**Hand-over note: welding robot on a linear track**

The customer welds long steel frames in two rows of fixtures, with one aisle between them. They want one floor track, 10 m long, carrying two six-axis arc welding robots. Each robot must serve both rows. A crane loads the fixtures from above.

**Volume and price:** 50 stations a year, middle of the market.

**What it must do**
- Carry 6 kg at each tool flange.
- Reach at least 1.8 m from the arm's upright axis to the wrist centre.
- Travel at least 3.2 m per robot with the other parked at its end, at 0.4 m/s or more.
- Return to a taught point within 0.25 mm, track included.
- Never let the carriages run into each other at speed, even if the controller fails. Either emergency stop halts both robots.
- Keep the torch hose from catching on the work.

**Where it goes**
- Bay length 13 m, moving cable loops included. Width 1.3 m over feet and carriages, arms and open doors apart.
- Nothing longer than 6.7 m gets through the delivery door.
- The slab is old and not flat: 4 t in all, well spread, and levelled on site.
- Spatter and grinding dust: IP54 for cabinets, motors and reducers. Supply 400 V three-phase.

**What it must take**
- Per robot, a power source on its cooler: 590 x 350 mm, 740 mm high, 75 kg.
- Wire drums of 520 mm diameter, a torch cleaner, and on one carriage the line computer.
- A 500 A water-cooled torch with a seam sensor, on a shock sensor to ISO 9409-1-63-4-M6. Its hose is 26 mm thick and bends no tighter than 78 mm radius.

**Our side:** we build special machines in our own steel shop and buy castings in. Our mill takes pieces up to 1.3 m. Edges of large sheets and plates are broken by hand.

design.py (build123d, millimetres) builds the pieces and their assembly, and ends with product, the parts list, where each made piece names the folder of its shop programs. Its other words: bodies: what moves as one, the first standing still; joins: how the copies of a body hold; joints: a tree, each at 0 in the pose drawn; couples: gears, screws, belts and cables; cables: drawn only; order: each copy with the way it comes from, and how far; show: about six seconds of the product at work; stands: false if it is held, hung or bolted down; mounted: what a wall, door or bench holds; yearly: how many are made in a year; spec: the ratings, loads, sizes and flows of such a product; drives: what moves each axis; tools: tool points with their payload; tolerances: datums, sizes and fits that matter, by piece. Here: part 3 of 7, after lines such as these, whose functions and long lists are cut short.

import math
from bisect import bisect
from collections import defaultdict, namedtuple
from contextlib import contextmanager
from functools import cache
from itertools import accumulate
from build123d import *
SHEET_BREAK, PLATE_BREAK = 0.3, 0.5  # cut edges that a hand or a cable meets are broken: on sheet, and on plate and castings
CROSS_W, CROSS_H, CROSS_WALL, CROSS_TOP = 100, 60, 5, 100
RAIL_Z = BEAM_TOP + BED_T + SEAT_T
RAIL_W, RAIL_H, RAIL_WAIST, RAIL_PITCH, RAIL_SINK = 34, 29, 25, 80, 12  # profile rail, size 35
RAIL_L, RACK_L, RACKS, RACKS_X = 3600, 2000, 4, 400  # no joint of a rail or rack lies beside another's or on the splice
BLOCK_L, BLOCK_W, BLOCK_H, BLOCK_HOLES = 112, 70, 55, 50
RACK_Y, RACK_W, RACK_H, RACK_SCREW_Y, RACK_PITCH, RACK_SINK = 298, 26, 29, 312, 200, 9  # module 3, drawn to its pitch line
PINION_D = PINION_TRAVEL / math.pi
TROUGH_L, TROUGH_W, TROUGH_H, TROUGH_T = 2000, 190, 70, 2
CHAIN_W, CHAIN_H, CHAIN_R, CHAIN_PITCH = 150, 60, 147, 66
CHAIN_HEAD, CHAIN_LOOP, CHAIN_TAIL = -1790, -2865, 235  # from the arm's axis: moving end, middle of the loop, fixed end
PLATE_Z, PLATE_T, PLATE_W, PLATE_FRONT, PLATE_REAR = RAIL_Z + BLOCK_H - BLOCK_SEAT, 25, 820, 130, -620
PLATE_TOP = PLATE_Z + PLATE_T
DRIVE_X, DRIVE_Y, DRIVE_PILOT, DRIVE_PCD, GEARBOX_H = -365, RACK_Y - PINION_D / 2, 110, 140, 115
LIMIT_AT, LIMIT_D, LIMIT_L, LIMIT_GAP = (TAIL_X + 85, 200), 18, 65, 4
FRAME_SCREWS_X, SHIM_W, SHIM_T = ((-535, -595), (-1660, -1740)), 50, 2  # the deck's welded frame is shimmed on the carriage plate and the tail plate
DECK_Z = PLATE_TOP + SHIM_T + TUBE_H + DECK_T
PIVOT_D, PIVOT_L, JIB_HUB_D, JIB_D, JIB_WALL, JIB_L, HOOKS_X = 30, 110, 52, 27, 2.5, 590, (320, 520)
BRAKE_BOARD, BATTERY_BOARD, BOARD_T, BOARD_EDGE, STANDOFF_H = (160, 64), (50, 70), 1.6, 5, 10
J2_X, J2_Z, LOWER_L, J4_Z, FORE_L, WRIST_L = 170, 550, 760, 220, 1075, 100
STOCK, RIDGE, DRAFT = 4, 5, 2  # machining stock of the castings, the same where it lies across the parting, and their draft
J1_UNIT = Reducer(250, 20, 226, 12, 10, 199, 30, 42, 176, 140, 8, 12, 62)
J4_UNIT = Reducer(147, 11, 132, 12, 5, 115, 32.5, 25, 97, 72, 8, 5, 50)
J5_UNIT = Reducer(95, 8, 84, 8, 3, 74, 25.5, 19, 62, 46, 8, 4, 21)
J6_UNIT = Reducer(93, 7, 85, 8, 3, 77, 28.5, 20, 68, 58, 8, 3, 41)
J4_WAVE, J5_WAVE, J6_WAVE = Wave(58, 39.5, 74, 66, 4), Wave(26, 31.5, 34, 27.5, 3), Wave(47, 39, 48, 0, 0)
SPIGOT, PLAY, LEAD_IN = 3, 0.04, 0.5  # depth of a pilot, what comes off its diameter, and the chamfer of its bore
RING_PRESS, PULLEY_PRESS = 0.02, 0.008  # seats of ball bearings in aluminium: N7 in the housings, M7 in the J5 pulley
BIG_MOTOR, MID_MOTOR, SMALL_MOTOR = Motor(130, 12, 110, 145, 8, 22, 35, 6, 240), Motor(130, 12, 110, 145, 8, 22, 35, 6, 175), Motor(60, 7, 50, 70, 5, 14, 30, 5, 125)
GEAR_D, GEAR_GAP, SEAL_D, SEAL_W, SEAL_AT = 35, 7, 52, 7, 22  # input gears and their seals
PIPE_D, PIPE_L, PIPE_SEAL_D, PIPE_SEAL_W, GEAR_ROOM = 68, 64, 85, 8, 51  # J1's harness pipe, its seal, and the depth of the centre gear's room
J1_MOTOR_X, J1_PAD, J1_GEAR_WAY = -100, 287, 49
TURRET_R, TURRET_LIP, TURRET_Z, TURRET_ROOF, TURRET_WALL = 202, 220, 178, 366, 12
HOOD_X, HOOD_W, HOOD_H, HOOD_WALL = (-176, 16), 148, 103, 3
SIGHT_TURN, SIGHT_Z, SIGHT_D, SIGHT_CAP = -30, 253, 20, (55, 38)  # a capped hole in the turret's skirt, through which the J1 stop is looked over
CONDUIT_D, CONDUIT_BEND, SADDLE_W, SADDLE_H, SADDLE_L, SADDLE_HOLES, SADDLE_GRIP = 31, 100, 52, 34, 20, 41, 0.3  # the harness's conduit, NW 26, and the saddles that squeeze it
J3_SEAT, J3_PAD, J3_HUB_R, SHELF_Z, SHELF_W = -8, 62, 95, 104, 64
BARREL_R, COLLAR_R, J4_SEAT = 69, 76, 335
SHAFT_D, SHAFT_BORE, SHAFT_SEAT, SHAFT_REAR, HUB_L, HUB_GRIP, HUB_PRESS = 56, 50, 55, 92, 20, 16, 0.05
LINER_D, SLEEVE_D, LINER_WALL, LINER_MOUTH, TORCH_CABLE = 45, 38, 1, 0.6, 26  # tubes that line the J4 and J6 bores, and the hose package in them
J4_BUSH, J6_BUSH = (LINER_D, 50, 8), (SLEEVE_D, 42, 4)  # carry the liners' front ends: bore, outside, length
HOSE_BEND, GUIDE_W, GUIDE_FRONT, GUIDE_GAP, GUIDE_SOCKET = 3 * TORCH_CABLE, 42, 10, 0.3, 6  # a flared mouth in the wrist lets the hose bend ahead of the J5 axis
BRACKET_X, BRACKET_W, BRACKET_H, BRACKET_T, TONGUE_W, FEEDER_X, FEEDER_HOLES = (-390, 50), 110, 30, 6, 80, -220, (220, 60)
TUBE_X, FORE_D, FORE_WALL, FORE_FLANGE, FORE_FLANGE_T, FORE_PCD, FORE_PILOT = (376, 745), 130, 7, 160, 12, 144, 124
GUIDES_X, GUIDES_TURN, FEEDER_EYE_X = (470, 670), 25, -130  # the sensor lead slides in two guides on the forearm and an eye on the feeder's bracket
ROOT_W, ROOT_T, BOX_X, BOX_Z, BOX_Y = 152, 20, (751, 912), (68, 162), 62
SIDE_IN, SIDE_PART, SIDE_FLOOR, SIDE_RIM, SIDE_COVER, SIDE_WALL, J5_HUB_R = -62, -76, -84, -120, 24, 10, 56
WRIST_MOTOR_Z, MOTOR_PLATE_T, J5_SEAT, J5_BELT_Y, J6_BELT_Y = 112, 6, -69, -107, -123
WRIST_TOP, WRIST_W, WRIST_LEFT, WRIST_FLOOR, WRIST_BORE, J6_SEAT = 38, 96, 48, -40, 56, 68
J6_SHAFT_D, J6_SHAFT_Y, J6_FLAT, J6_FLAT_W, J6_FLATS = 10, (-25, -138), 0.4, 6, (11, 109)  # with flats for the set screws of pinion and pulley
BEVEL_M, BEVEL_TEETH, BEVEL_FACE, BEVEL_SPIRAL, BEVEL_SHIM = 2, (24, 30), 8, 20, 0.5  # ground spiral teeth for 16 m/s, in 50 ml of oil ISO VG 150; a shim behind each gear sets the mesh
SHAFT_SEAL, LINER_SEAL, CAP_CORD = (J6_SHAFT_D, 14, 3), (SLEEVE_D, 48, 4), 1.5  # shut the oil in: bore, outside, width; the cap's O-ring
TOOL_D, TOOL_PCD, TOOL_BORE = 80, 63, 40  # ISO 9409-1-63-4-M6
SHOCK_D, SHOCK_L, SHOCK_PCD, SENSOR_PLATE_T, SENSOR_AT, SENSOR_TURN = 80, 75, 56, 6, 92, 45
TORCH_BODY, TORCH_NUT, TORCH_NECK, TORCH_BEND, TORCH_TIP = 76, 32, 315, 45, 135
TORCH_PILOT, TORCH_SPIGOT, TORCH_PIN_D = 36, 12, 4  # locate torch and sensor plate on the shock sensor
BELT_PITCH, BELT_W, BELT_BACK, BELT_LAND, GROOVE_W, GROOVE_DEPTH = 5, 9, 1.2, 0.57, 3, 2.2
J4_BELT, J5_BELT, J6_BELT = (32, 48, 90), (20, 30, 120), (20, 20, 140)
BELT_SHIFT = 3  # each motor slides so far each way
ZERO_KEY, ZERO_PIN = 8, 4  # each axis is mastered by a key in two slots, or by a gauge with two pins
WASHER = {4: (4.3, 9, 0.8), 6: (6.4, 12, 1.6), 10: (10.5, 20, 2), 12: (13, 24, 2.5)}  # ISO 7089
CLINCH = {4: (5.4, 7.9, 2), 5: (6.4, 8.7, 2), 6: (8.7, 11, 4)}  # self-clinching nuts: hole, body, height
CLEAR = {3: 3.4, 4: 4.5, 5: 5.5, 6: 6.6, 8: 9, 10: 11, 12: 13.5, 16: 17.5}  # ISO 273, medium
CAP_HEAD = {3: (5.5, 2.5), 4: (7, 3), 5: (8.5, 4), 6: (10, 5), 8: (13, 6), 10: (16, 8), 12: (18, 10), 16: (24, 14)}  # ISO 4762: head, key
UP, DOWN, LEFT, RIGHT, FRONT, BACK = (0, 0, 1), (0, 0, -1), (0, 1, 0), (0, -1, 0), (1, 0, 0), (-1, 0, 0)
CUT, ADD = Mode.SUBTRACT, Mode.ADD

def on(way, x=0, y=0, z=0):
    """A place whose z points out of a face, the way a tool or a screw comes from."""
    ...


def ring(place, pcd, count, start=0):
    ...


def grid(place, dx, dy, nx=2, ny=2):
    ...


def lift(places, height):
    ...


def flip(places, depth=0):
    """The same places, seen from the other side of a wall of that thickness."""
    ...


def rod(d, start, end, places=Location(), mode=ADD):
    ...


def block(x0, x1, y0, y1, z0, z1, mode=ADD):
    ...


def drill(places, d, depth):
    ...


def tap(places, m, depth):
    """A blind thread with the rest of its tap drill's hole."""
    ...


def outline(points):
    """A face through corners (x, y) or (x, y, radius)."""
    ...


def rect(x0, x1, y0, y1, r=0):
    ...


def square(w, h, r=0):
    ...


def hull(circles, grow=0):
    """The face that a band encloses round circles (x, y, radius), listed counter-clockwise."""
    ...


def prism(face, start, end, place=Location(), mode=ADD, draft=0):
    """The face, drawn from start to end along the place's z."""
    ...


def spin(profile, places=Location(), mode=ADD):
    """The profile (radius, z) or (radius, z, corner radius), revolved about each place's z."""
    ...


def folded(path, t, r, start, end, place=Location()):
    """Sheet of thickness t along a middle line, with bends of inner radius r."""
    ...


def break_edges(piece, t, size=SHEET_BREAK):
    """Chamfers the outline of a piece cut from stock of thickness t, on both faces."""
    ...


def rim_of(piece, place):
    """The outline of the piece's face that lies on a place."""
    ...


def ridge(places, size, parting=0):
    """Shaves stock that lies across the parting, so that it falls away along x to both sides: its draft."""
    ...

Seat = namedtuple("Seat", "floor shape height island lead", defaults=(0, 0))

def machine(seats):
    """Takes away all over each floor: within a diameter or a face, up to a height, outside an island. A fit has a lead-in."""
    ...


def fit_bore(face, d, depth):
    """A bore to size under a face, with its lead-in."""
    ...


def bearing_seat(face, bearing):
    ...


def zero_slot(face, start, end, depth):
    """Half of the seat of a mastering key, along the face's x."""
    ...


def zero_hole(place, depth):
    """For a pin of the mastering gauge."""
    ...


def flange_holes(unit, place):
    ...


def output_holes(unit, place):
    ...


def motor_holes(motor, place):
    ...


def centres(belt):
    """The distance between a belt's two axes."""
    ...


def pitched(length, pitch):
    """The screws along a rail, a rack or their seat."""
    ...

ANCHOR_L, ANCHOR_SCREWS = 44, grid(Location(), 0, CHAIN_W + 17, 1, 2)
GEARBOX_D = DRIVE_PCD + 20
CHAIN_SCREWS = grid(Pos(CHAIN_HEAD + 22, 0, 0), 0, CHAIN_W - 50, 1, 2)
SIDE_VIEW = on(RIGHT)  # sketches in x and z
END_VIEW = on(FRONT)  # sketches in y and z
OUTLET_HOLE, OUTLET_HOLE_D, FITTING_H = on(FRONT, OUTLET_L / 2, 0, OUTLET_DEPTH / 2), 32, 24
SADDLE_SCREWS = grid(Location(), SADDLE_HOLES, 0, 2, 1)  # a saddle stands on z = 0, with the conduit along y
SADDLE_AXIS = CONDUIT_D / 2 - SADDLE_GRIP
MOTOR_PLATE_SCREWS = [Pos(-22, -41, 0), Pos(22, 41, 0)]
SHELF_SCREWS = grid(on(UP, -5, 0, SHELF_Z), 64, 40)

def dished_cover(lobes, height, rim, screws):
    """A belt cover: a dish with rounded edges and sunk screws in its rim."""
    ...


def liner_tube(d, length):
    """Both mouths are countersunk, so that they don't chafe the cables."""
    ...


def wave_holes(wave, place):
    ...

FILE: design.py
@cache
def make_j4_shaft_hub():
    r, pilot, end = J4_WAVE.end / 2 + 4, J4_WAVE.end / 2, HUB_L + SPIGOT
    with BuildPart() as hub:
        spin([(SHAFT_SEAT / 2 + 0.5, 0), (r - 0.5, 0), (r, 0.5), (r, end - 0.5), (r - 0.5, end), (pilot + 0.5, end), (pilot, end - 0.5), (pilot, HUB_L),
              (SHAFT_BORE / 2, HUB_L), (SHAFT_BORE / 2, HUB_GRIP), (SHAFT_SEAT / 2, HUB_GRIP), (SHAFT_SEAT / 2, 0.5)])
        drill(wave_holes(J4_WAVE, on(DOWN)), CLEAR[J4_WAVE.m], HUB_L)
    return hub.part


FEEDER_SCREWS = grid(on(UP, FEEDER_X, 0, BRACKET_T), *FEEDER_HOLES)
FEEDER_EYE = on(LEFT, FEEDER_EYE_X, BRACKET_W / 2, BRACKET_T - BRACKET_H + 9) * Rot(0, 0, 90)


@cache
def make_feeder_bracket():
    w, t = (BRACKET_W - BRACKET_T) / 2, BRACKET_T / 2
    with BuildPart() as bracket:
        folded([(-w, BRACKET_T - BRACKET_H), (-w, t), (w, t), (w, BRACKET_T - BRACKET_H)], BRACKET_T, BRACKET_T, BRACKET_X[0], -80, END_VIEW)
        prism(rect(-90, BRACKET_X[1], -TONGUE_W / 2, TONGUE_W / 2, 6), 0, BRACKET_T)
        break_edges(bracket, BRACKET_T)
        drill(lift(SHELF_SCREWS, BRACKET_T - SHELF_Z), CLEAR[6], BRACKET_T)
        drill(FEEDER_SCREWS, 6, BRACKET_T)
        drill([FEEDER_EYE], 8, BRACKET_T)
    return bracket.part


# ---------------------------------------------------------------- arm: forearm, along the J4 axis
FORE_HUB_T = TUBE_X[0] - J4_SEAT - J4_UNIT.outz


def tube_holes(place):
    return ring(place, FORE_PCD, 8, 22.5)


@cache
def make_forearm_hub():
    """From the reducer's output face; its skirt hides the reducer's screws."""
    r, pilot, web, skirt = FORE_FLANGE / 2, J4_UNIT.outd / 2, FORE_HUB_T - 5, 2 - J4_UNIT.outz
    bush, way = J4_BUSH[1] / 2, LINER_D / 2 + 1
    with BuildPart() as hub:
        spin([(bush + LEAD_IN, 0), (pilot, 0), (pilot, 0.5 - SPIGOT), (pilot + 0.5, -SPIGOT), (r - 4.5, -SPIGOT), (r - 4.5, skirt), (r - 1, skirt), (r, skirt + 1), (r, FORE_HUB_T - 1), (r - 1, FORE_HUB_T),
              (FORE_PILOT / 2 + 0.5, FORE_HUB_T), (FORE_PILOT / 2, FORE_HUB_T - 0.5), (FORE_PILOT / 2, web), (way, web), (way, J4_BUSH[2]), (bush, J4_BUSH[2]), (bush, LEAD_IN)])
        zero_hole(on(BACK, -r, 0, 6), 4)
        drill(output_holes(J4_UNIT, on(UP, z=web)), CLEAR[J4_UNIT.om], web)
        drill(tube_holes(on(UP, z=FORE_HUB_T)), 6, FORE_HUB_T + SPIGOT)
    return hub.part


TUBE_ENDS, FORE_SPIGOT = [on(BACK, TUBE_X[0]), on(FRONT, TUBE_X[1])], FORE_PILOT - 0.16
FOREARM_TUBE_SEATS = {"end": Seat(lift(TUBE_ENDS, SPIGOT), FORE_FLANGE + 10, RIDGE + 1), "flange and spigot": Seat(TUBE_ENDS, FORE_FLANGE + 10, SPIGOT, FORE_SPIGOT)}
FLANGE_BACK = Seat(flip(TUBE_ENDS, FORE_FLANGE_T), FORE_FLANGE + 10, 6, FORE_D + 3)


@cache
def forearm_tube_skin():
    ends = [[(0, x + way * (SPIGOT + RIDGE + 1)), (FORE_FLANGE / 2, x + way * (SPIGOT + RIDGE + 1)), (FORE_FLANGE / 2, x - way * (FORE_FLANGE_T + 2)), (FORE_D / 2, x - way * (FORE_FLANGE_T + 3), 1.5)]
            for x, way in zip(TUBE_X, (-1, 1))]
    with BuildPart() as skin:
        spin(ends[0] + ends[1][::-1], on(FRONT))
        ridge(lift(TUBE_ENDS, SPIGOT), FORE_FLANGE + 10)
    return skin.part


@cache
def forearm_tube_room():
    with BuildPart() as room:
        rod(FORE_D - 2 * FORE_WALL - 2, TUBE_X[0] - 10, TUBE_X[1] + 10, on(FRONT))
    return room.part


@cache
def make_forearm_tube():
    with BuildPart() as tube:
        add(forearm_tube_skin())
        add(forearm_tube_room(), mode=CUT)
        machine({**FOREARM_TUBE_SEATS, "back of the flange": FLANGE_BACK})
        for end in TUBE_ENDS:
            chamfer(rim_of(tube, end).edges(), PLATE_BREAK)
            drill(tube_holes(end), CLEAR[6], FORE_FLANGE_T)
    return tube.part


J5_MOTOR_X, J6_MOTOR_X = (FORE_L - math.sqrt(centres(belt) ** 2 - WRIST_MOTOR_Z ** 2) for belt in (J5_BELT, J6_BELT))
SIDE_LOBES = [(BOX_X[0] + 22, 42, 22), (FORE_L, 0, J5_HUB_R), (BOX_X[1] - 14, 150, 22), (BOX_X[0] + 22, 150, 22)]
SIDE_SCREWS = [Pos(*SIDE_LOBES[k][:2]) * Rot(0, 0, a) * Pos(SIDE_LOBES[k][2] - SIDE_WALL / 2, 0) for k, a in ((0, 220), (1, 270), (1, 345), (1, 50), (2, 70), (3, 135))]
MOTOR_PLATE = on(RIGHT, (J5_MOTOR_X + J6_MOTOR_X) / 2, SIDE_FLOOR, WRIST_MOTOR_Z)
MOTOR_PLATES = grid(MOTOR_PLATE, J5_MOTOR_X - J6_MOTOR_X, 0, 2, 1)[::-1]
LEAD_WINDOW = rect(J6_MOTOR_X - 18, J5_MOTOR_X + 18, 36, BOX_Y - 8, 6)
WRIST_MOTORS = [on(LEFT, x, SIDE_FLOOR, WRIST_MOTOR_Z) for x in (J5_MOTOR_X, J6_MOTOR_X)]
J5_FLANGE, ROOT = on(LEFT, FORE_L, J5_SEAT, 0), on(BACK, TUBE_X[1])
BOX_HOLE = on(LEFT, 812, BOX_Y, 118)
WRIST_BRACKET_SEATS = {
    "rim": Seat(on(RIGHT, y=SIDE_RIM), hull(SIDE_LOBES, 6), STOCK + 1),
    "belt room": Seat(on(RIGHT, y=SIDE_FLOOR), hull(SIDE_LOBES, -SIDE_WALL), SIDE_FLOOR - SIDE_RIM),
    "J5 flange face": Seat(J5_FLANGE, J5_UNIT.od + 3, 12),
    "J5 reducer's pilot": fit_bore(J5_FLANGE, J5_UNIT.body, J5_SEAT - SIDE_FLOOR + 1),
    "J5 zero slot": zero_slot(on(LEFT, FORE_L, SIDE_IN), 44, 62, 4),
    "root face": Seat(ROOT, square(ROOT_W + 30, ROOT_W + 20), 2 * STOCK),
    "tube's pilot": fit_bore(ROOT, FORE_PILOT, SPIGOT + 1),
    "way of the cables": Seat(ROOT * Pos(0, 0, -ROOT_T - 6), 104, ROOT_T + 2),
}


@cache
def wrist_bracket_skin():
    with BuildPart() as skin:
        prism(hull(SIDE_LOBES, 1), -SIDE_PART, -SIDE_RIM + STOCK, SIDE_VIEW, draft=1)
        prism(hull(SIDE_LOBES, 1), -SIDE_PART, -SIDE_IN, SIDE_VIEW, draft=8)
        prism(rect(BOX_X[0] + 1, BOX_X[1], *BOX_Z, 12), -SIDE_PART, -BOX_Y, SIDE_VIEW, draft=1)
        fillet(skin.edges().group_by(Axis.Y)[-1], 7)
        prism(rect(TUBE_X[1] - RIDGE, TUBE_X[1] + ROOT_T + 3, -ROOT_W / 2 - 2, ROOT_W / 2 + 2, 5), -SIDE_PART, -ROOT_W / 2, SIDE_VIEW, draft=1)
    return skin.part

@cache
def wrist_bracket_room():
    with BuildPart() as room:
        prism(square(138, 68, 5), SIDE_FLOOR - BOX_Y + 7, STOCK + 1, MOTOR_PLATE)
        prism(LEAD_WINDOW, BOX_Z[0] - 4, WRIST_MOTOR_Z)  # window for the motors' leads
        prism(hull(SIDE_LOBES, -SIDE_WALL - 3), -SIDE_FLOOR + STOCK, -SIDE_RIM + STOCK + 2, SIDE_VIEW)
    return room.part


@cache
def make_wrist_bracket():
    with BuildPart() as bracket:
        add(wrist_bracket_skin())
        add(wrist_bracket_room(), mode=CUT)
        machine(WRIST_BRACKET_SEATS)
        tap(tube_holes(ROOT), 6, 15)
        tap(flange_holes(J5_UNIT, J5_FLANGE), J5_UNIT.m, 9)
        tap([plate * p for plate in MOTOR_PLATES for p in MOTOR_PLATE_SCREWS], 4, 11)
        tap([on(RIGHT, y=SIDE_RIM) * p for p in SIDE_SCREWS], 4, 10)
        drill([BOX_HOLE], 16, 8)  # sight hole
    return bracket.part


@cache
def make_side_cover():
    return dished_cover(SIDE_LOBES, SIDE_COVER, SIDE_WALL, SIDE_SCREWS)


MOTOR_PLATE_SEATS = {"motor's pilot": fit_bore(on(DOWN), SMALL_MOTOR.pilot, MOTOR_PLATE_T + 0.5)}


@cache
def make_motor_plate():
    with BuildPart() as plate:
        prism(square(64, 98, 8), 0, MOTOR_PLATE_T)
        machine(MOTOR_PLATE_SEATS)
        drill(motor_holes(SMALL_MOTOR, on(DOWN)), SMALL_MOTOR.m, MOTOR_PLATE_T)
        with BuildSketch():  # each motor slides by itself to tighten its belt
            with Locations(*MOTOR_PLATE_SCREWS):
                SlotCenterToCenter(2 * BELT_SHIFT, CLEAR[4])
        extrude(amount=MOTOR_PLATE_T, mode=CUT)
    return plate.part


def pulley_r(teeth):
    return teeth * BELT_PITCH / math.tau - BELT_LAND


def grooves(teeth, start, end):
    """HTD 5M grooves, the first on +x."""
    root = pulley_r(teeth) - GROOVE_DEPTH
    with PolarLocations(0, teeth):
        add(Pos(0, 0, start) * Solid.extrude(outline([(root, -GROOVE_W / 2, GROOVE_W / 2), (root + 5, -GROOVE_W / 2), (root + 5, GROOVE_W / 2), (root, GROOVE_W / 2, GROOVE_W / 2)]), (0, 0, end - start)), mode=CUT)


J6_BEARING = (J6_SHAFT_D, 19, 5)  # 6800
J5_PULLEY_L, J5_PULLEY_SINK = 12, 3.5


@cache
def make_j5_pulley():  # from the reducer's input end; it carries the J6 shaft's outer bearing
    r, pilot, seat = pulley_r(J5_BELT[1]), J5_WAVE.end / 2, (J6_BEARING[1] - PULLEY_PRESS) / 2
    with BuildPart() as pulley:
        spin([(seat - 2, 0), (pilot, 0), (pilot, 0.5 - SPIGOT), (pilot + 0.5, -SPIGOT), (20, -SPIGOT), (20, 1), (r, 1), (r, J5_PULLEY_L), (seat + 0.3, J5_PULLEY_L), (seat, J5_PULLEY_L - 0.3),
              (seat, J5_PULLEY_L - J6_BEARING[2]), (seat - 2, J5_PULLEY_L - J6_BEARING[2])])
        grooves(J5_BELT[1], 1, J5_PULLEY_L)
        screws = wave_holes(J5_WAVE, on(UP, z=J5_PULLEY_L))
        drill(screws, CLEAR[3], J5_PULLEY_L)
        drill(screws, 6, J5_PULLEY_SINK)
    return pulley.part


J6_SHAFT_L = J6_SHAFT_Y[0] - J6_SHAFT_Y[1]


@cache
def make_j6_shaft():
    r = J6_SHAFT_D / 2
    with BuildPart() as shaft:
        spin([(0, 0), (r - 0.5, 0), (r, 0.5), (r, J6_SHAFT_L - 0.5), (r - 0.5, J6_SHAFT_L), (0, J6_SHAFT_L)])
        for at in J6_FLATS:
            block(-r, J6_FLAT - r, -r, r, at - J6_FLAT_W / 2, at + J6_FLAT_W / 2, CUT)
    return shaft.part


# ---------------------------------------------------------------- arm: wrist, from J5, with x along the torch
J5_FACE, J6_FLANGE, CAP_FACE = on(RIGHT, y=J5_SEAT + J5_UNIT.outz), on(FRONT, J6_SEAT), on(LEFT, y=WRIST_LEFT)
WRIST_RIGHT = J5_SEAT + J5_UNIT.outz - SPIGOT
WRIST_LOBES = [(0, 0, WRIST_TOP), (J6_SEAT - 4, 4 - WRIST_W / 2, 4), (J6_SEAT - 4, WRIST_W / 2 - 4, 4)]
CAP_PCD, CAP_T, CAP_GROOVE = WRIST_BORE + 11, 3, (WRIST_BORE + 4.2, 1.15)
OIL_PLUGS = grid(on(UP, z=CAP_T), 36, 0, 2, 1)  # filler and drain
WRIST_SEATS = {
    "J5 output's pilot": fit_bore(J5_FACE * Pos(0, 0, SPIGOT), J5_UNIT.outd, SPIGOT),
    "room of the bevel gears": Seat(on(LEFT, y=WRIST_FLOOR), WRIST_BORE, WRIST_LEFT - WRIST_FLOOR),
    "bearing's seat": bearing_seat(on(LEFT, y=WRIST_FLOOR), J6_BEARING),
    "shaft seal's seat": fit_bore(J5_FACE, SHAFT_SEAL[1], WRIST_FLOOR - WRIST_RIGHT - SPIGOT - J6_BEARING[2] + 0.5),
    "O-ring's recess": Seat(CAP_FACE * Pos(0, 0, -CAP_GROOVE[1]), *CAP_GROOVE),
    "J5 zero slot": zero_slot(on(RIGHT, y=WRIST_RIGHT), 44, 74, 3),
    "J6 reducer's pilot": fit_bore(J6_FLANGE, J6_UNIT.body, J6_UNIT.depth + 1.5),
    "room of the bevel wheel": Seat(on(FRONT, 14), 66, 24),
    "hose guide's slot": Seat(on(BACK, GUIDE_FRONT), square(GUIDE_W, WRIST_W + 24, 10.5), GUIDE_FRONT + WRIST_TOP + 1),
}


@cache
def make_wrist_housing():
    with BuildPart() as housing:
        prism(hull(WRIST_LOBES), -WRIST_LEFT, -WRIST_RIGHT, SIDE_VIEW)
        machine(WRIST_SEATS)
        drill(output_holes(J5_UNIT, J5_FACE), CLEAR[J5_UNIT.om], WRIST_FLOOR - WRIST_RIGHT - SPIGOT)
        tap(flange_holes(J6_UNIT, J6_FLANGE), J6_UNIT.m, 7)
        tap(ring(CAP_FACE, CAP_PCD, 3, 60), 3, 7)
        drill([CAP_FACE * Pos(J6_SEAT - 10, 0)], ZERO_PIN, 4)
    return housing.part


@cache
def make_wrist_cap():
    r, pilot = CAP_PCD / 2 + 4, WRIST_BORE / 2 - 0.05
    with BuildPart() as cap:
        spin([(0, -SPIGOT), (pilot - 0.5, -SPIGOT), (pilot, 0.5 - SPIGOT), (pilot, 0), (r, 0), (r, CAP_T - 0.5), (r - 0.5, CAP_T), (0, CAP_T)])
        drill(ring(on(UP, z=CAP_T), CAP_PCD, 3, 60), CLEAR[3], CAP_T)
        drill(OIL_PLUGS, 6, CAP_T + SPIGOT)
    return cap.part


SLEEVE_X = (GUIDE_FRONT - GUIDE_SOCKET, J6_SEAT + J6_UNIT.outz + LINER_SEAL[2] + J6_BUSH[2] - 0.4)


@cache
def make_hose_guide():
    """Its two cheeks shut the gears' room; between them it flares from the liner's mouth at the hose's least radius."""
    mouth, bore, wall, w = SLEEVE_X[0], SLEEVE_D / 2 - LINER_WALL, HOSE_BEND - TORCH_CABLE / 2, GUIDE_W / 2 - GUIDE_GAP
    rise = HOSE_BEND - bore + TORCH_CABLE / 2
    ahead = mouth + math.sqrt(wall ** 2 - (rise - bore) ** 2)
    with BuildPart() as guide:
        prism(hull(WRIST_LOBES), -w, w, SIDE_VIEW)
        block(GUIDE_FRONT, J6_SEAT + 1, -WRIST_W, WRIST_W, -WRIST_W, WRIST_W, CUT)
        with BuildSketch(Plane.XZ):
            add(rect(-WRIST_W, mouth, -WRIST_W / 2, WRIST_W / 2))
            with Locations((ahead, rise), (ahead, -rise)):
                Circle(wall, mode=CUT)
        extrude(amount=bore, both=True, mode=CUT)
        rod(SLEEVE_D + 0.2, mouth, GUIDE_FRONT, on(FRONT), CUT)
    return guide.part


@cache
def make_j6_liner():
    return liner_tube(SLEEVE_D, SLEEVE_X[1] - SLEEVE_X[0])


TOOL_T = WRIST_L - J6_SEAT - J6_UNIT.outz
TOOL_SCREWS, TOOL_PIN = ring(Location(), TOOL_PCD, 4, 45), Pos(TOOL_PCD / 2, 0, 0)


@cache
def make_tool_flange():
    r, pilot, bush, seal = TOOL_D / 2 - 0.01, J6_UNIT.outd / 2, J6_BUSH[1] / 2, LINER_SEAL[1] / 2
    step, stop = LINER_SEAL[2], LINER_SEAL[2] + J6_BUSH[2]
    with BuildPart() as flange:
        spin([(seal + LEAD_IN, 0), (pilot, 0), (pilot, 0.5 - SPIGOT), (pilot + 0.5, -SPIGOT), (r - 0.5, -SPIGOT), (r, 0.5 - SPIGOT), (r, TOOL_T - 0.5), (r - 0.5, TOOL_T),
              (TOOL_BORE / 2 + 0.3, TOOL_T), (TOOL_BORE / 2, TOOL_T - 0.3), (TOOL_BORE / 2, stop), (bush, stop), (bush, step + LEAD_IN), (bush + LEAD_IN, step), (seal, step), (seal, LEAD_IN)])
        zero_hole(on(FRONT, r, 0, 4), 3)
        screws = output_holes(J6_UNIT, on(UP, z=TOOL_T))
        drill(screws, CLEAR[3], TOOL_T)
        drill(screws, 6, 4)
        tap(lift(TOOL_SCREWS, TOOL_T), 6, 7.6)
        drill(lift([TOOL_PIN], TOOL_T), 6, 7)
    return flange.part


SENSOR_SCREWS = grid(Pos(SENSOR_AT, 0, 0), 0, 40, 1, 2)
TORCH_PIN = Rot(0, 0, SENSOR_TURN / 2) * Pos(SHOCK_PCD / 2, 0, 0)
SENSOR_PLATE_SEATS = {"torch's pilot": fit_bore(on(UP, z=SENSOR_PLATE_T), TORCH_PILOT, SENSOR_PLATE_T + 0.5)}


@cache
def make_sensor_plate():
    with BuildPart() as plate:
        prism(hull([(0, 0, SHOCK_D / 2), (SENSOR_AT, -20, 10), (SENSOR_AT, 20, 10)]), 0, SENSOR_PLATE_T)
        machine(SENSOR_PLATE_SEATS)
        rod(TORCH_PIN_D + 0.05, 0, SENSOR_PLATE_T, Rot(0, 0, -SENSOR_TURN) * TORCH_PIN, CUT)
        rod(CLEAR[5], 0, SENSOR_PLATE_T, ring(Location(), SHOCK_PCD, 4, 45) + SENSOR_SCREWS, CUT)
    return plate.part


# ---------------------------------------------------------------- bought: screws and bearings
def hexagon(across, start, end, place=Location(), mode=ADD):
    prism(outline([(across / math.sqrt(3) * math.cos(a), across / math.sqrt(3) * math.sin(a)) for a in (k * math.pi / 3 for k in range(6))]), start, end, place, mode)


@cache
def make_cap_screw(m, length):
    head, key = CAP_HEAD[m]
    with BuildPart() as screw:
        rod(m, -length, 0)
        rod(head, 0, m)
        hexagon(key, m / 2, m, mode=CUT)
    return screw.part


@cache
def make_button_screw(m, length):
    head, height, key = {4: (7.6, 2.2, 2.5), 5: (9.5, 2.75, 3), 6: (10.5, 3.3, 4)}[m]
    with BuildPart() as screw:
        spin([(0, -length), (m / 2, -length), (m / 2, 0), (head / 2, 0), (head / 2, height / 4), (key * 0.7, height), (0, height)])
        hexagon(key, height / 3, height, mode=CUT)
    return screw.part


@cache
def make_hex_bolt(m, length):
    across, height = {12: (18, 7.5), 16: (24, 10)}[m]
    with BuildPart() as bolt:
        rod(m, -length, 0)
        hexagon(across, 0, height)
    return bolt.part


@cache
def make_set_screw(m, length):
    with BuildPart() as screw:
        rod(m, -length, 0)
        hexagon(m / 2, -m / 2, 0, mode=CUT)
    return screw.part


@cache
def make_ring(inner, outer, width):
    with BuildPart() as hoop:
        rod(outer, 0, width)
        rod(inner, 0, width, mode=CUT)
    return hoop.part


def make_inner_ring(bearing):
    return make_ring(bearing[0], bearing[0] + 0.32 * (bearing[1] - bearing[0]), bearing[2])


def make_outer_ring(bearing):
    return make_ring(bearing[0] + 0.32 * (bearing[1] - bearing[0]) + 0.2, bearing[1], bearing[2])


@cache
def make_shaft_seal(shaft, seat, width):
    """DIN 3760, with its rubber skin over size. Its open side, +z, faces the grease."""
    r, lip = (seat + 0.25) / 2, shaft / 2
    with BuildPart() as seal:
        spin([(lip + 1, 0), (r, 0), (r, width), (r - 2, width), (r - 2, 2), (lip + 3, 2), (lip + 3, width - 1), (lip + 1, width - 1), (lip, width - 2.5)])
    return seal.part


@cache
def make_lip_ring(shaft, seat, width):
    """A slim seal without a spring, with its rubber skin over size. Its lip, at +z, faces the oil."""
    r, lip = (seat + 0.2) / 2, shaft / 2
    with BuildPart() as seal:
        spin([(lip + 0.6, 0), (r, 0), (r, width), (lip + 0.8, width), (lip, width - 0.8)])
    return seal.part


@cache
def make_o_ring(bore, cord):
    with BuildPart() as seal:
        Torus((bore + cord) / 2, cord / 2)
    return seal.part


@cache
def make_bush(shaft, seat, length):
    bore, r = shaft / 2 + 0.1, seat / 2 + 0.02
    with BuildPart() as bush:
        spin([(bore + 1, 0), (r, 0), (r, length - LEAD_IN), (r - LEAD_IN, length), (bore, length), (bore, 1)])
    return bush.part


@cache
def make_eye_bolt(m):  # DIN 580
    with BuildPart() as eye:
        rod(m, -1.6 * m, 0)
        rod(2.5 * m, 0, 0.7 * m)
        with Locations(on(RIGHT, z=2.3 * m)):
            Torus(1.75 * m, 0.5 * m)
    return eye.part


@cache
def make_buffer(d, length):
    with BuildPart() as buffer:
        spin([(0, -10), (4, -10), (4, 0), (d / 2, 0), (d / 2, length, 4), (0, length)])
    return buffer.part


@cache
def make_dowel(d, length):  # ISO 8734
    r = d / 2
    with BuildPart() as pin:
        spin([(0, 0), (r - 0.7, 0), (r, 2.5), (r, length - 1), (r - 1, length), (0, length)])
    return pin.part


@cache
def make_frame_shim():
    with BuildPart() as shim:
        prism(square(SHIM_W, SHIM_W, 3), 0, SHIM_T)
        prism(hull([(0, 0, 6.5), (0, SHIM_W, 6.5)]), 0, SHIM_T, mode=CUT)
    return shim.part


@cache
def make_hole_plug():
    with BuildPart() as plug:
        spin([(0, -7), (7.6, -7), (8.05, -6), (8.05, 0), (10, 0), (10, 1.5, 1), (0, 1.5)])  # its ribs are drawn as one, bent over in the hole
    return plug.part


@cache
def make_sight_cap():
    """Its soft head lies on the turret's skirt."""
    (w, h), r = SIGHT_CAP, SIGHT_D / 2 + 0.05
    with BuildPart() as cap:
        prism(hull([((h - w) / 2, 0, h / 2), ((w - h) / 2, 0, h / 2)]), -5, 2)
        fillet(cap.edges().group_by(Axis.Z)[-1], 1.5)
        rod(2 * TURRET_R + 3, -h, h, on(LEFT, z=-TURRET_R - 2), CUT)
        spin([(0, -12), (r - 1, -12), (r, -10), (r, 0), (0, 0)])  # its ribs are drawn as one, bent over in the hole
    return cap.part


@cache
def make_standoff():
    with BuildPart() as post:
        hexagon(5.5, 0, STANDOFF_H)
        rod(3, -6, 0)
        drill([on(UP, z=STANDOFF_H)], 3, 7)
    return post.part


@cache
def make_clinch_nut(m):
    """It stands on the face of a sheet, with its shank pressed in."""
    hole, d, height = CLINCH[m]
    with BuildPart() as nut:
        spin([(m / 2, -0.9), (hole / 2, -0.9), (hole / 2, 0), (d / 2, 0), (d / 2, height), (m / 2, height)])
    return nut.part


@cache
def make_nut(m):  # ISO 4032
    across, height = {6: (10, 5.2), 8: (13, 6.8)}[m]
    with BuildPart() as nut:
        hexagon(across, 0, height)
        rod(m, 0, height, mode=CUT)
    return nut.part


def make_washer(m):
    return make_ring(*WASHER[m])


STUD_COLLAR = 1


@cache
def make_earth_stud():  # ISO 13918 PT, M6 x 16
    with BuildPart() as stud:
        spin([(0, 0), (3.75, 0), (3.75, STUD_COLLAR), (3, STUD_COLLAR), (3, 16), (0, 16)])
    return stud.part


TAG_HOLE = 6.4  # hole in the palm
TAG_B = 11  # palm width
TAG_T = 2.0  # palm thickness
TAG_L = 26  # length overall
TAG_TUBE = 6.8  # tube diameter
TAG_INNER = 4.8  # tube bore
TAG_BARREL = 9  # tube length for the crimp


@cache
def make_tag_lug():
    end = TAG_L - TAG_B / 2
    with BuildPart() as lug:
        with BuildSketch():
            Circle(TAG_B / 2)
            with Locations((TAG_B / 4, 0)):
                Rectangle(TAG_B / 2 + 0.2, TAG_B)
            Circle(TAG_HOLE / 2, mode=Mode.SUBTRACT)
        extrude(amount=TAG_T)
        with BuildSketch(Plane.YZ.offset(TAG_B / 2)):  # the flat palm opens into the tube
            with Locations((0, TAG_T / 2)):
                RectangleRounded(TAG_B, TAG_T, 0.2 * TAG_T)
        with BuildSketch(Plane.YZ.offset(end - TAG_BARREL)):
            with Locations((0, TAG_TUBE / 2)):
                RectangleRounded(TAG_TUBE, TAG_TUBE, TAG_TUBE / 2 - 0.02)  # as good as round
        loft()
        with BuildSketch(Plane.YZ.offset(end - TAG_BARREL)):
            with Locations((0, TAG_TUBE / 2)):
                Circle(TAG_TUBE / 2)
        extrude(amount=TAG_BARREL)
        with BuildSketch(Plane.YZ.offset(end)):
            with Locations((0, TAG_TUBE / 2)):
                Circle(TAG_INNER / 2)
        extrude(amount=-TAG_BARREL, mode=Mode.SUBTRACT)
        with Locations((end - TAG_BARREL + 1.3, 0, TAG_TUBE)):
            Cylinder(0.8, TAG_TUBE, mode=Mode.SUBTRACT)  # to see that the wire is home
    return lug.part


GREASE_NIPPLE_D = 6  # thread, major diameter
GREASE_NIPPLE_DEEP = 5.5  # length of the thread
GREASE_NIPPLE_AF = 7  # hexagon, across flats
GREASE_NIPPLE_BODY = 3  # height of the hexagon
GREASE_NIPPLE_ANGLE = 0  # the head's lean from the thread's axis
GREASE_NIPPLE_Z = 3  # height at which the head's axis leaves the thread's
GREASE_NIPPLE_OUT = 0  # along the head's axis to its foot
GREASE_NIPPLE_HEAD = 6.5  # diameter of the head's bead, which the coupler grips


@cache
def make_grease_nipple():  # DIN 71412 A, M6
    lean = math.radians(GREASE_NIPPLE_ANGLE)
    along = (math.sin(lean), 0, math.cos(lean))
    with BuildPart() as nipple:
        Cylinder(GREASE_NIPPLE_D / 2, GREASE_NIPPLE_DEEP, align=(Align.CENTER, Align.CENTER, Align.MAX))
        chamfer(nipple.edges().group_by(Axis.Z)[0], 0.6)
        with BuildSketch():
            RegularPolygon(GREASE_NIPPLE_AF / 2, 6, major_radius=False, rotation=30)  # a flat faces +x
        extrude(amount=GREASE_NIPPLE_BODY)
        with BuildSketch(Plane(origin=(0, 0, GREASE_NIPPLE_Z), x_dir=(along[2], 0, -along[0]), z_dir=(0, -1, 0))):  # half the head
            f = GREASE_NIPPLE_OUT
            Polygon((0, 0), (3, 0), (3, f), (2.45, f + 1.4), (2.45, f + 2.8), (GREASE_NIPPLE_HEAD / 2, f + 3.8), (GREASE_NIPPLE_HEAD / 2, f + 4.9), (1.6, f + 7.5), (0, f + 7.5), align=None)
        revolve(axis=Axis((0, 0, GREASE_NIPPLE_Z), along))
        with Locations(Plane(origin=(0, 0, GREASE_NIPPLE_Z), x_dir=(along[2], 0, -along[0]), z_dir=along).offset(GREASE_NIPPLE_OUT + 7.5)):
            Cylinder(1, 1, mode=Mode.SUBTRACT)
            with Locations((0, 0, -0.9)):
                Sphere(0.9)  # the ball that closes it
        with Locations((0, 0, -GREASE_NIPPLE_DEEP)):
            Cylinder(1.25, GREASE_NIPPLE_DEEP + GREASE_NIPPLE_Z, align=(Align.CENTER, Align.CENTER, Align.MIN), mode=Mode.SUBTRACT)
    return nipple.part


@cache
def make_grommet(d, sheet):
    r, wall = d / 2, -sheet
    with BuildPart() as grommet:
        spin([(r - 1.5, wall - 2), (r - 0.5, wall - 2), (r + 0.6, wall), (r, wall), (r, 0), (r + 3, 0), (r + 3, 3, 2), (r - 1.5, 3, 1)])
    return grommet.part


@cache
def make_conduit_fitting():
    """It snaps into a wall, and its claws catch in the conduit's ribs."""
    r, wall, bore, socket = OUTLET_HOLE_D / 2, -HOOD_WALL, OUTLET_HOLE_D / 2 - 2.5, CONDUIT_D / 2
    with BuildPart() as fitting:
        spin([(bore, wall - 3), (r - 0.5, wall - 3), (r + 0.6, wall), (r, wall), (r, 0), (r + 5, 0), (r + 5, 4), (socket + 3.5, 4), (socket + 3.5, FITTING_H), (socket, FITTING_H), (socket, 4), (bore, 4)])
    return fitting.part


@cache
def make_saddle():
    r = CONDUIT_D / 2
    with BuildPart() as saddle:
        prism(outline([(-SADDLE_W / 2, 0), (SADDLE_W / 2, 0), (SADDLE_W / 2, SADDLE_H, 12), (-SADDLE_W / 2, SADDLE_H, 12)]), -SADDLE_L / 2, SADDLE_L / 2, on(RIGHT))
        prism(hull([(0, -r, r), (0, SADDLE_AXIS, r)]), -SADDLE_L / 2, SADDLE_L / 2, on(RIGHT), CUT)
        drill(flip(SADDLE_SCREWS), 5, 12)
    return saddle.part


TIE_W, TIE_T, TIE_EYE = 7.6, 1.5, 14
TIE_EYE_R = FORE_D / 2 + TIE_EYE / 2 + 6


@cache
def make_lead_guide():
    """A strap round the forearm, with an eye on +y that a lead slides in."""
    eye, r = Pos(0, TIE_EYE_R, 0), TIE_EYE / 2
    with BuildPart() as guide:
        rod(FORE_D + 2 * TIE_T, -TIE_W / 2, TIE_W / 2)
        block(-6, 6, 0, TIE_EYE_R - r - 1, -TIE_W / 2, TIE_W / 2)
        rod(FORE_D, -TIE_W, TIE_W, mode=CUT)
        spin([(r, -5, 2), (r + 4.5, -5, 2), (r + 4.5, 5, 2), (r, 5, 2)], eye)
    return guide.part


@cache
def make_jib_cap():
    r, bore = JIB_D / 2, JIB_D / 2 - JIB_WALL + 0.02  # its ribs, 0.6 over size when free, are drawn as one, bent over in the tube
    with BuildPart() as cap:
        spin([(0, 0), (bore - 2, 0), (bore - 2, -12), (bore, -12), (bore, 0), (r, 0), (r, 4, 2), (0, 4)])
    return cap.part


# ---------------------------------------------------------------- bought: motors and reducers
KEY_L, KEY_OUT = 18, 2.4


@cache
def make_motor_case(motor):
    """The shaft points to -z from the flange's face; stator, then brake, then the encoder's cap. The plugs lie on +y."""
    s, cap = motor.size, motor.length - 0.22 * motor.size
    waist = motor.pcd / 2 / math.sqrt(2) - CAP_HEAD[motor.m][0] / 2 - 1
    with BuildPart() as case:
        prism(square(s, s, s / 12), 0, motor.ft)
        rod(motor.pilot - PLAY, -SPIGOT - s / 65, 0)
        prism(square(s - 2, s - 2, s / 12), motor.ft, cap)
        for corner in ring(Location(), 0, 4):  # channels for the screws
            prism(rect(waist, s, waist, s, s / 20), motor.ft, cap, corner, CUT)
        with Locations((0, 0, cap - 0.35 * s)):  # the seam between stator and brake
            Box(s + 2, s + 2, 1, mode=CUT)
        rod(s - 8, motor.ft, cap)
        spin([(0, cap), (0.36 * s, cap), (0.34 * s, motor.length, s / 20), (0, motor.length)])
        for plug in motor_plugs(motor):
            rod(0.2 * s, -0.2 * s, 0, plug)
        rod(CLEAR[motor.m], 0, motor.ft, motor_holes(motor, Location()), CUT)
        rod(motor.shaft + 0.4, -10, cap, mode=CUT)
        rod(0.6 * s + 1, motor.ft + 6, cap - 0.42 * s, mode=CUT)
        rod(0.7 * s + 1, cap - 0.26 * s, cap - 0.18 * s, mode=CUT)
    return case.part


def motor_plugs(motor):
    """The backs of the plugs for power with brake, and for the encoder. On a small motor they lie beside the cap."""
    s = motor.size
    if s < 100:
        return [on(UP, x, 0.4 * s - 1, motor.length - 9) for x in (-0.2 * s, 0.2 * s)]
    return [on(LEFT, 0, 0.66 * s, motor.length - 0.42 * s), on(LEFT, 0, 0.5 * s, motor.length - 0.115 * s)]


WRIST_PLUGS = [motor * plug for motor in WRIST_MOTORS for plug in motor_plugs(SMALL_MOTOR)]
WRIST_LEAD_Y = 48


@cache
def make_lead_seal():
    with BuildPart() as seal:
        prism(LEAD_WINDOW, BOX_Z[0] + 1, BOX_Z[0] + 7)
        rod(5.4, BOX_Z[0], WRIST_MOTOR_Z, [Pos(plug.position.X, WRIST_LEAD_Y, 0) for plug in WRIST_PLUGS], CUT)
    return seal.part


@cache
def make_motor_rotor(motor):
    s, cap = motor.size, motor.length - 0.22 * motor.size
    with BuildPart() as rotor:
        rod(motor.shaft, -motor.out, cap - 1)
        rod(0.6 * s, motor.ft + 7, cap - 0.42 * s - 1)  # magnets
        rod(0.7 * s, cap - 0.26 * s + 0.5, cap - 0.18 * s - 0.5)  # brake disc
        block(0, motor.shaft / 2 + KEY_OUT, -motor.key / 2, motor.key / 2, 2 - motor.out, 2 + KEY_L - motor.out)  # DIN 6885 key
        if s > 100:
            drill([on(DOWN, z=-motor.out)], 6, 14)
    return rotor.part


def keyed_bore(motor, start, end):
    rod(motor.shaft, start, end, mode=CUT)
    block(0, motor.shaft / 2 + KEY_OUT + 0.3, -motor.key / 2, motor.key / 2, start, end, CUT)


GEAR_WEB, GEAR_IN = 5, 12


@cache
def make_input_gear(reach):
    """From the motor's face; a screw in its end draws it onto the shaft."""
    with BuildPart() as gear:
        rod(GEAR_D, -reach, -GEAR_GAP)
        keyed_bore(BIG_MOTOR, -BIG_MOTOR.out, 0)
        rod(CLEAR[6], -reach, 0, mode=CUT)
        rod(14, -reach - 1, -BIG_MOTOR.out - GEAR_WEB, mode=CUT)
    return gear.part


@cache
def make_reducer_case(unit, bore):
    """Its flange seats on z = 0, with the body under it."""
    top = unit.outz - SPIGOT - 1
    with BuildPart() as case:
        r, pilot, room = unit.od / 2, (unit.body - PLAY) / 2, unit.outd / 2 + 0.3
        spin([(bore / 2, -unit.depth), (pilot - 1, -unit.depth), (pilot, 1 - unit.depth), (pilot, 0), (r, 0), (r, unit.ft), (pilot, unit.ft), (pilot, top), (room, top), (room, 2), (bore / 2, 2)])
        rod(CLEAR[unit.m], 0, unit.ft, flange_holes(unit, Location()), CUT)
    return case.part


def output_depth(unit):
    return 2 * unit.om + 2


@cache
def make_reducer_output(unit, bore):
    r = (unit.outd - PLAY) / 2
    with BuildPart() as output:
        spin([(bore / 2, 2.3), (r, 2.3), (r, unit.outz - 0.5), (r - 0.5, unit.outz), (bore / 2, unit.outz)])
        drill(output_holes(unit, on(UP, z=unit.outz)), unit.om, output_depth(unit))
        if not bore:  # room of the input gear between the planets
            rod(GEAR_D + 1, 0, GEAR_IN + 2, mode=CUT)
            rod(unit.opcd - 24, unit.outz - 10, unit.outz, mode=CUT)
        if unit is J1_UNIT:  # the pipe that keeps the harness off the centre gear
            spin([(bore / 2, -PIPE_L), (PIPE_D / 2 - 1, -PIPE_L), (PIPE_D / 2, 3 - PIPE_L), (PIPE_D / 2, 3), (bore / 2, 3)])
    return output.part


CENTRE_GEAR_D, CENTRE_HUB = 2 * -J1_MOTOR_X - GEAR_D, 80


@cache
def make_centre_gear():
    r, bore = CENTRE_GEAR_D / 2 - 0.5, PIPE_D / 2 + 0.3
    with BuildPart() as gear:
        spin([(bore, 1), (CENTRE_HUB / 2, 1), (CENTRE_HUB / 2, -37), (r, -37), (r, -49), (bore, -49)])
    return gear.part


@cache
def make_wave_generator(unit, wave):
    bore, neck = unit.bore / 2, -unit.depth - 0.4
    with BuildPart() as shaft:
        spin([(bore, -wave.drop), ((wave.end - PLAY) / 2, -wave.drop), ((wave.end - PLAY) / 2, neck), (wave.d / 2, neck), (wave.d / 2, unit.outz - 1), (bore, unit.outz - 1)])
        if wave.m:
            drill(wave_holes(wave, on(DOWN, z=-wave.drop)), wave.m, 6)
        else:
            for side in (1, -1):
                block(side * WHEEL_FLAT, side * wave.end, -wave.end, wave.end, 2 - wave.drop, 8 - wave.drop, CUT)
    return shaft.part


PULLEY_FACE, PULLEY_RIM, SET_SCREW = 11, 1.5, 4


@cache
def make_pulley(teeth, bore, hub, hub_l, keyed, flanged=True):
    """The belt runs on z = 0; the hub points to +z, and its set screw to -x. One pulley of each pair has no flanges, so that the belt slips on."""
    edge = PULLEY_FACE / 2 + PULLEY_RIM
    with BuildPart() as pulley:
        rod(2 * pulley_r(teeth), -edge, edge)
        grooves(teeth, -edge, edge)
        if flanged:
            rod(2 * pulley_r(teeth) + 5, PULLEY_FACE / 2, edge)
            rod(2 * pulley_r(teeth) + 5, -edge, -PULLEY_FACE / 2)
        rod(hub, edge, edge + hub_l)
        if keyed:
            keyed_bore(SMALL_MOTOR, -edge, edge + hub_l)
        rod(bore, -edge, edge + hub_l, mode=CUT)
        rod(SET_SCREW, 0, hub, pulley_screw(hub_l, 0), CUT)
    return pulley.part


def pulley_screw(hub_l, radius):
    return on(BACK, -radius, 0, PULLEY_FACE / 2 + PULLEY_RIM + hub_l - 4)


def belt_point(belt, s, h):
    """The point s along the pitch line, clockwise from the top of the motor's pulley, and h outside it."""
    (r1, r2), c = (n * BELT_PITCH / math.tau for n in belt[:2]), centres(belt)
    a = math.asin((r1 - r2) / c)
    run, wrap = c * math.cos(a), r2 * (math.pi - 2 * a)
    if s < run:
        return (r1 + h) * math.sin(a) + s * math.cos(a), (r1 + h) * math.cos(a) - s * math.sin(a)
    if s < run + wrap:
        t = math.pi / 2 - a - (s - run) / r2
        return c + (r2 + h) * math.cos(t), (r2 + h) * math.sin(t)
    if s < 2 * run + wrap:
        return c + (r2 + h) * math.sin(a) - (s - run - wrap) * math.cos(a), -(r2 + h) * math.cos(a) - (s - run - wrap) * math.sin(a)
    t = a - math.pi / 2 - (s - 2 * run - wrap) / r1
    return (r1 + h) * math.cos(t), (r1 + h) * math.sin(t)


def belt_teeth(belt):
    """For each pulley, the direction of a tooth that lies in it."""
    points = [belt_point(belt, (k + 0.5) * BELT_PITCH, 0) for k in range(belt[2])]
    (x1, y1), (x2, y2) = min(points), max(points)
    return math.degrees(math.atan2(y1, x1)), math.degrees(math.atan2(y2, x2 - centres(belt)))


@cache
def make_belt(belt):
    tooth = [(-1.35, 0), (-1.25, 1.1), (-0.6, 1.9), (0.6, 1.9), (1.25, 1.1), (1.35, 0)]
    r1, r2 = (n * BELT_PITCH / math.tau for n in belt[:2])
    with BuildPart() as loop:
        prism(hull([(0, 0, r1), (centres(belt), 0, r2)], BELT_BACK), -BELT_W / 2, BELT_W / 2)
        prism(outline([belt_point(belt, (k + 0.5) * BELT_PITCH + u, 0.05 - BELT_LAND - h) for k in range(belt[2]) for u, h in tooth]), -BELT_W / 2, BELT_W / 2, mode=CUT)
    return loop.part


def bevel_teeth(teeth, mate):
    """Spiral bevel teeth about z, with their apex at the origin and the middle of a tooth on +x. The pinion and the wheel are of opposite hands."""
    cone, far = math.atan2(teeth, mate), BEVEL_M * math.hypot(teeth, mate) / 2
    near, r = 1 - BEVEL_FACE / far, far * math.tan(cone)
    base = r * math.cos(math.radians(20))
    involute = lambda a: math.tan(a) - a
    half = lambda h: ((math.pi * BEVEL_M / 4 - 0.12) / r + involute(math.radians(20)) - involute(math.acos(min(base / (r + h), 1)))) / math.cos(cone)
    spot = lambda h, k: ((far * math.sin(cone) + h * math.cos(cone)) * k, (far * math.cos(cone) - h * math.sin(cone)) * k)
    heights = [f * BEVEL_M for f in (-1.5, -0.7, 0, 0.5, 0.95)]
    flank = [(h, -half(h)) for h in heights] + [(h, half(h)) for h in heights[::-1]]
    root = -1.25 * BEVEL_M
    spin([(0, spot(root, near)[1]), spot(root, near), spot(root, 1), spot(-2 * BEVEL_M, 1), (0, spot(-2 * BEVEL_M, 1)[1])])
    twist = lambda k: math.copysign(1, mate - teeth) * math.degrees(math.tan(math.radians(BEVEL_SPIRAL)) * math.log(2 * k / (1 + near)) / math.sin(cone))
    sections = [Wire.make_polygon([(spot(h, k)[0], spot(h, k)[0] * math.tan(a), spot(h, k)[1]) for h, a in flank]).rotate(Axis.Z, twist(k)) for k in (near + 0.002, (1 + near) / 2, 0.998)]
    with PolarLocations(0, teeth):
        add(Solid.make_loft(sections))


PINION_SCREW, PINION_HUB, PINION_HEEL = 36, 20, BEVEL_M * BEVEL_TEETH[1] / 2
WHEEL_BACK, WHEEL_HUB, WHEEL_FLAT = J6_SEAT - J6_WAVE.drop, 58, J6_WAVE.end / 2 - J6_FLAT
WHEEL_SCREWS = [on(way, z=WHEEL_BACK + 5) for way in (FRONT, BACK)]


@cache
def make_bevel_pinion():
    with BuildPart() as pinion:
        bevel_teeth(*BEVEL_TEETH)
        rod(PINION_HUB, PINION_HEEL, -WRIST_FLOOR - 1)
        rod(J6_SHAFT_D + 2.5, PINION_HEEL, -WRIST_FLOOR - BEVEL_SHIM)
        rod(J6_SHAFT_D, 0, -WRIST_FLOOR, mode=CUT)
        rod(SET_SCREW, 0, PINION_HUB, on(BACK, z=PINION_SCREW), CUT)
    return pinion.part


@cache
def make_bevel_wheel():
    with BuildPart() as wheel:
        bevel_teeth(*BEVEL_TEETH[::-1])
        rod(WHEEL_HUB, WHEEL_BACK - 2.5, WHEEL_BACK + 9.5)
        rod(J6_WAVE.end, WHEEL_BACK - BEVEL_SHIM, J6_SEAT, mode=CUT)
        rod(J6_UNIT.bore, 0, WHEEL_BACK, mode=CUT)
        rod(SET_SCREW, 0, WHEEL_HUB, WHEEL_SCREWS, CUT)
    return wheel.part


# ---------------------------------------------------------------- bought: track
def rail_section(play):
    w, n, h = RAIL_W / 2 + play, RAIL_WAIST / 2 + play, RAIL_H
    half = [(w, -play), (w, 0.45 * h), (n, 0.58 * h), (n, 0.68 * h), (w, 0.8 * h), (w, 0.95 * h + play), (w - 0.05 * h, h + play)]
    return outline(half + [(-y, z) for y, z in half[::-1]])


@cache
def make_rail(length):
    screws = lift(pitched(length, RAIL_PITCH), RAIL_H)
    with BuildPart() as rail:
        prism(rail_section(0), -length / 2, length / 2, on(FRONT))
        drill(screws, CLEAR[8], RAIL_H)
        drill(screws, 14, RAIL_SINK)
    return rail.part


BLOCK_SCREWS = grid(on(UP, z=BLOCK_H), BLOCK_HOLES, BLOCK_HOLES)


@cache
def make_rail_block():
    with BuildPart() as runner:
        block(-40, 40, -BLOCK_W / 2, BLOCK_W / 2, 7.5, BLOCK_H)
        block(-BLOCK_L / 2, BLOCK_L / 2, 1 - BLOCK_W / 2, BLOCK_W / 2 - 1, 7.5, BLOCK_H - 2.5)  # end caps with their scrapers
        prism(rail_section(0.15), -BLOCK_L / 2, BLOCK_L / 2, on(FRONT), CUT)
        drill(BLOCK_SCREWS, 8, 12)
    return runner.part


@cache
def make_rack():
    screws = lift(pitched(RACK_L, RACK_PITCH), RACK_H)
    with BuildPart() as rack:
        block(-RACK_L / 2, RACK_L / 2, RACK_Y - RACK_SCREW_Y, RACK_Y + RACK_W - RACK_SCREW_Y, 0, RACK_H)
        drill(screws, CLEAR[8], RACK_H)
        drill(screws, 14, RACK_SINK)
    return rack.part

PINION_Z = (RAIL_Z + 2 - PLATE_TOP, RAIL_Z + RACK_H + 3 - PLATE_TOP)
GEARBOX_SHAFT, GEARBOX_FLANGE = 32, 12
GEARBOX_TOP, GEARBOX_SCREWS = on(UP, z=GEARBOX_H), ring(Location(), DRIVE_PCD, 4)


@cache
def make_pinion():
    with BuildPart() as pinion:
        rod(PINION_D - 0.6, *PINION_Z)
        rod(GEARBOX_SHAFT - 0.04, *PINION_Z, mode=CUT)
        block(0, GEARBOX_SHAFT / 2 + 3.3, -5, 5, *PINION_Z, CUT)
    return pinion.part


@cache
def make_gearbox_case():
    with BuildPart() as case:
        rod(GEARBOX_D, 0, GEARBOX_FLANGE)
        rod(DRIVE_PILOT - PLAY, -14, 0)
        rod(112, GEARBOX_FLANGE, GEARBOX_H - 20)
        prism(square(126, 126, 10), GEARBOX_H - 22, GEARBOX_H)
        rod(CLEAR[8], 0, GEARBOX_FLANGE, GEARBOX_SCREWS, CUT)
        drill([GEARBOX_TOP], BIG_MOTOR.pilot, GEAR_GAP)
        drill(motor_holes(BIG_MOTOR, GEARBOX_TOP), 8, 16)
        rod(GEAR_D + 0.6, 60, GEARBOX_H, mode=CUT)
        rod(90.6, 19.7, 62, mode=CUT)
        rod(GEARBOX_SHAFT + 0.4, -14, 20, mode=CUT)
    return case.part


@cache
def make_gearbox_output():
    with BuildPart() as shaft:
        rod(GEARBOX_SHAFT, PINION_Z[0], 20)
        rod(90, 20, 61.5)  # the planet carrier
        block(0, GEARBOX_SHAFT / 2 + 3, -5, 5, PINION_Z[0] + 1, PINION_Z[1] - 1)  # DIN 6885 key, 10 x 8
    return shaft.part


@cache
def make_felt_wheel():
    with BuildPart() as wheel:
        rod(40, PINION_Z[0] + 2, PINION_Z[1] - 4)
        rod(16, PINION_Z[1] - 4, -PLATE_T)
        rod(8, -PLATE_T, -8)
    return wheel.part


@cache
def make_limit_switch():
    """Its face looks down from z = 0."""
    with BuildPart() as switch:
        rod(LIMIT_D, 0, LIMIT_L)
    return switch.part


@cache
def make_grease_pump():
    with BuildPart() as pump:
        prism(square(70, 140, 8), 0, 6)
        prism(square(90, 96, 12), 6, 70)
        spin([(0, 70), (48, 70), (48, 220, 10), (0, 220)])
        rod(CLEAR[6], 0, 6, grid(Location(), 0, 120, 1, 2), CUT)
    return pump.part


CHAIN_LOW = CROSS_TOP + TROUGH_T + CHAIN_H / 2
CHAIN_HIGH = CHAIN_LOW + 2 * CHAIN_R
ANCHOR = Pos(CHAIN_TAIL - ANCHOR_L / 2, 0, CROSS_TOP + TROUGH_T)


@cache
def make_drag_chain():
    """From its bracket on the deck round the loop into the trough."""
    def band(grow):
        r, step = CHAIN_R + grow, math.pi / 7
        return [(CHAIN_HEAD, CHAIN_HIGH + grow), *[(CHAIN_LOOP - r * math.sin(k * step), CHAIN_LOW + CHAIN_R + r * math.cos(k * step)) for k in range(8)], (CHAIN_TAIL, CHAIN_LOW - grow)]
    with BuildPart() as chain:
        prism(outline(band(CHAIN_H / 2) + band(-CHAIN_H / 2)[::-1]), -CHAIN_W / 2, CHAIN_W / 2, on(RIGHT))
        prism(outline(band(CHAIN_H / 2 - 6) + band(6 - CHAIN_H / 2)[::-1]), 10 - CHAIN_W / 2, CHAIN_W / 2 - 10, on(RIGHT), CUT)
        for k in range(1, int((CHAIN_HEAD - CHAIN_LOOP) / CHAIN_PITCH)):  # the seams between links
            x = CHAIN_HEAD - k * CHAIN_PITCH
            block(x - 1.5, x + 1.5, -CHAIN_W / 2, CHAIN_W / 2, CHAIN_HIGH + CHAIN_H / 2 - 3, CHAIN_HIGH + CHAIN_H / 2, CUT)
            for side in (-1, 1):
                block(x - 1.5, x + 1.5, side * CHAIN_W / 2, side * (CHAIN_W / 2 - 3), CHAIN_HIGH - CHAIN_H / 2, CHAIN_HIGH + CHAIN_H / 2, CUT)
        block(CHAIN_HEAD - 10, CHAIN_HEAD + 40, -CHAIN_W / 2, CHAIN_W / 2, DECK_Z, DECK_Z + 6)
        drill(lift(CHAIN_SCREWS, DECK_Z + 6), CLEAR[6], 6)
    return chain.part


@cache
def make_chain_anchor():
    w = CHAIN_W / 2 + 0.5
    with BuildPart() as anchor:
        block(-ANCHOR_L / 2, ANCHOR_L / 2, -w - 2, w + 2, 0, CHAIN_H + 3)
        block(-ANCHOR_L / 2, ANCHOR_L / 2, -w - 14, w + 14, 0, 6)
        block(-ANCHOR_L / 2, ANCHOR_L / 2, -w, w, 0, CHAIN_H + 1, CUT)
        rod(CLEAR[5], 0, 6, ANCHOR_SCREWS, CUT)
    return anchor.part


# ---------------------------------------------------------------- bought: welding equipment
@cache
def make_shock_sensor():
    bore, spigot = TORCH_PILOT / 2, (TOOL_BORE - PLAY) / 2
    with BuildPart() as sensor:
        spin([(bore, -4), (spigot, -4), (spigot, 0), (SHOCK_D / 2, 0), (SHOCK_D / 2, 16), (SHOCK_D / 2 - 2, 17), (SHOCK_D / 2 - 2, 24), (SHOCK_D / 2, 25), (SHOCK_D / 2, SHOCK_L - 2), (SHOCK_D / 2 - 2, SHOCK_L), (bore, SHOCK_L)])
        drill(lift([TORCH_PIN], SHOCK_L), TORCH_PIN_D + 0.05, 6)
        rod(CLEAR[6], 0, 10, TOOL_SCREWS, CUT)
        rod(11, 10, SHOCK_L, TOOL_SCREWS, CUT)
        rod(6, -5, 0, TOOL_PIN)
        drill(ring(on(UP, z=SHOCK_L), SHOCK_PCD, 4), 5, 10)
    return sensor.part


@cache
def make_torch_body():
    with BuildPart() as torch:
        spin([(0, 0), (34, 0), (34, 6), (31, 8), (29, TORCH_BODY, 4), (0, TORCH_BODY)])
        rod(TORCH_PILOT - PLAY, -TORCH_SPIGOT, 0)
        rod(TORCH_PIN_D, 2 - TORCH_SPIGOT, 0, TORCH_PIN)
        rod(CLEAR[5], 0, 6, ring(Location(), SHOCK_PCD, 4), CUT)
        rod(10, 6, TORCH_BODY, ring(Location(), SHOCK_PCD, 4), CUT)
    return torch.part


@cache
def make_torch_swivel():
    """It passes current, water and gas from the hose, which stands still in the wrist, to the torch."""
    r, length = TORCH_PILOT / 2 - 2, SHOCK_L + SENSOR_PLATE_T - TORCH_SPIGOT
    with BuildPart() as swivel:
        spin([(0, -length), (r - 2, -length), (r - 2, 16 - length), (r, 18 - length), (r, 0), (0, 0)])
    return swivel.part


@cache
def make_torch_nut():
    with BuildPart() as nut:
        spin([(0, 0), (22, 0), (22, TORCH_NUT, 6), (0, TORCH_NUT)])
    return nut.part


NOZZLE_L, NECK_D = 70, 20
NECK_END = Pos(0, 0, TORCH_NECK) * Rot(0, TORCH_BEND, 0) * Pos(0, 0, TORCH_TIP - NOZZLE_L)


@cache
def make_torch_neck():
    with BuildPart() as neck:
        with BuildLine() as path:
            FilletPolyline((0, 0, 0), (0, 0, TORCH_NECK), NECK_END.position, radius=45)
        with BuildSketch():
            Circle(NECK_D / 2)
        sweep(path=path.line)
    return neck.part


@cache
def make_torch_nozzle():
    with BuildPart() as nozzle:  # the gas nozzle round the contact tip
        spin([(0, 0), (13, 0), (13, NOZZLE_L - 22), (10, NOZZLE_L), (8, NOZZLE_L), (10.5, 30), (4, 30), (3, NOZZLE_L - 2), (0, NOZZLE_L - 2)])
    return nozzle.part
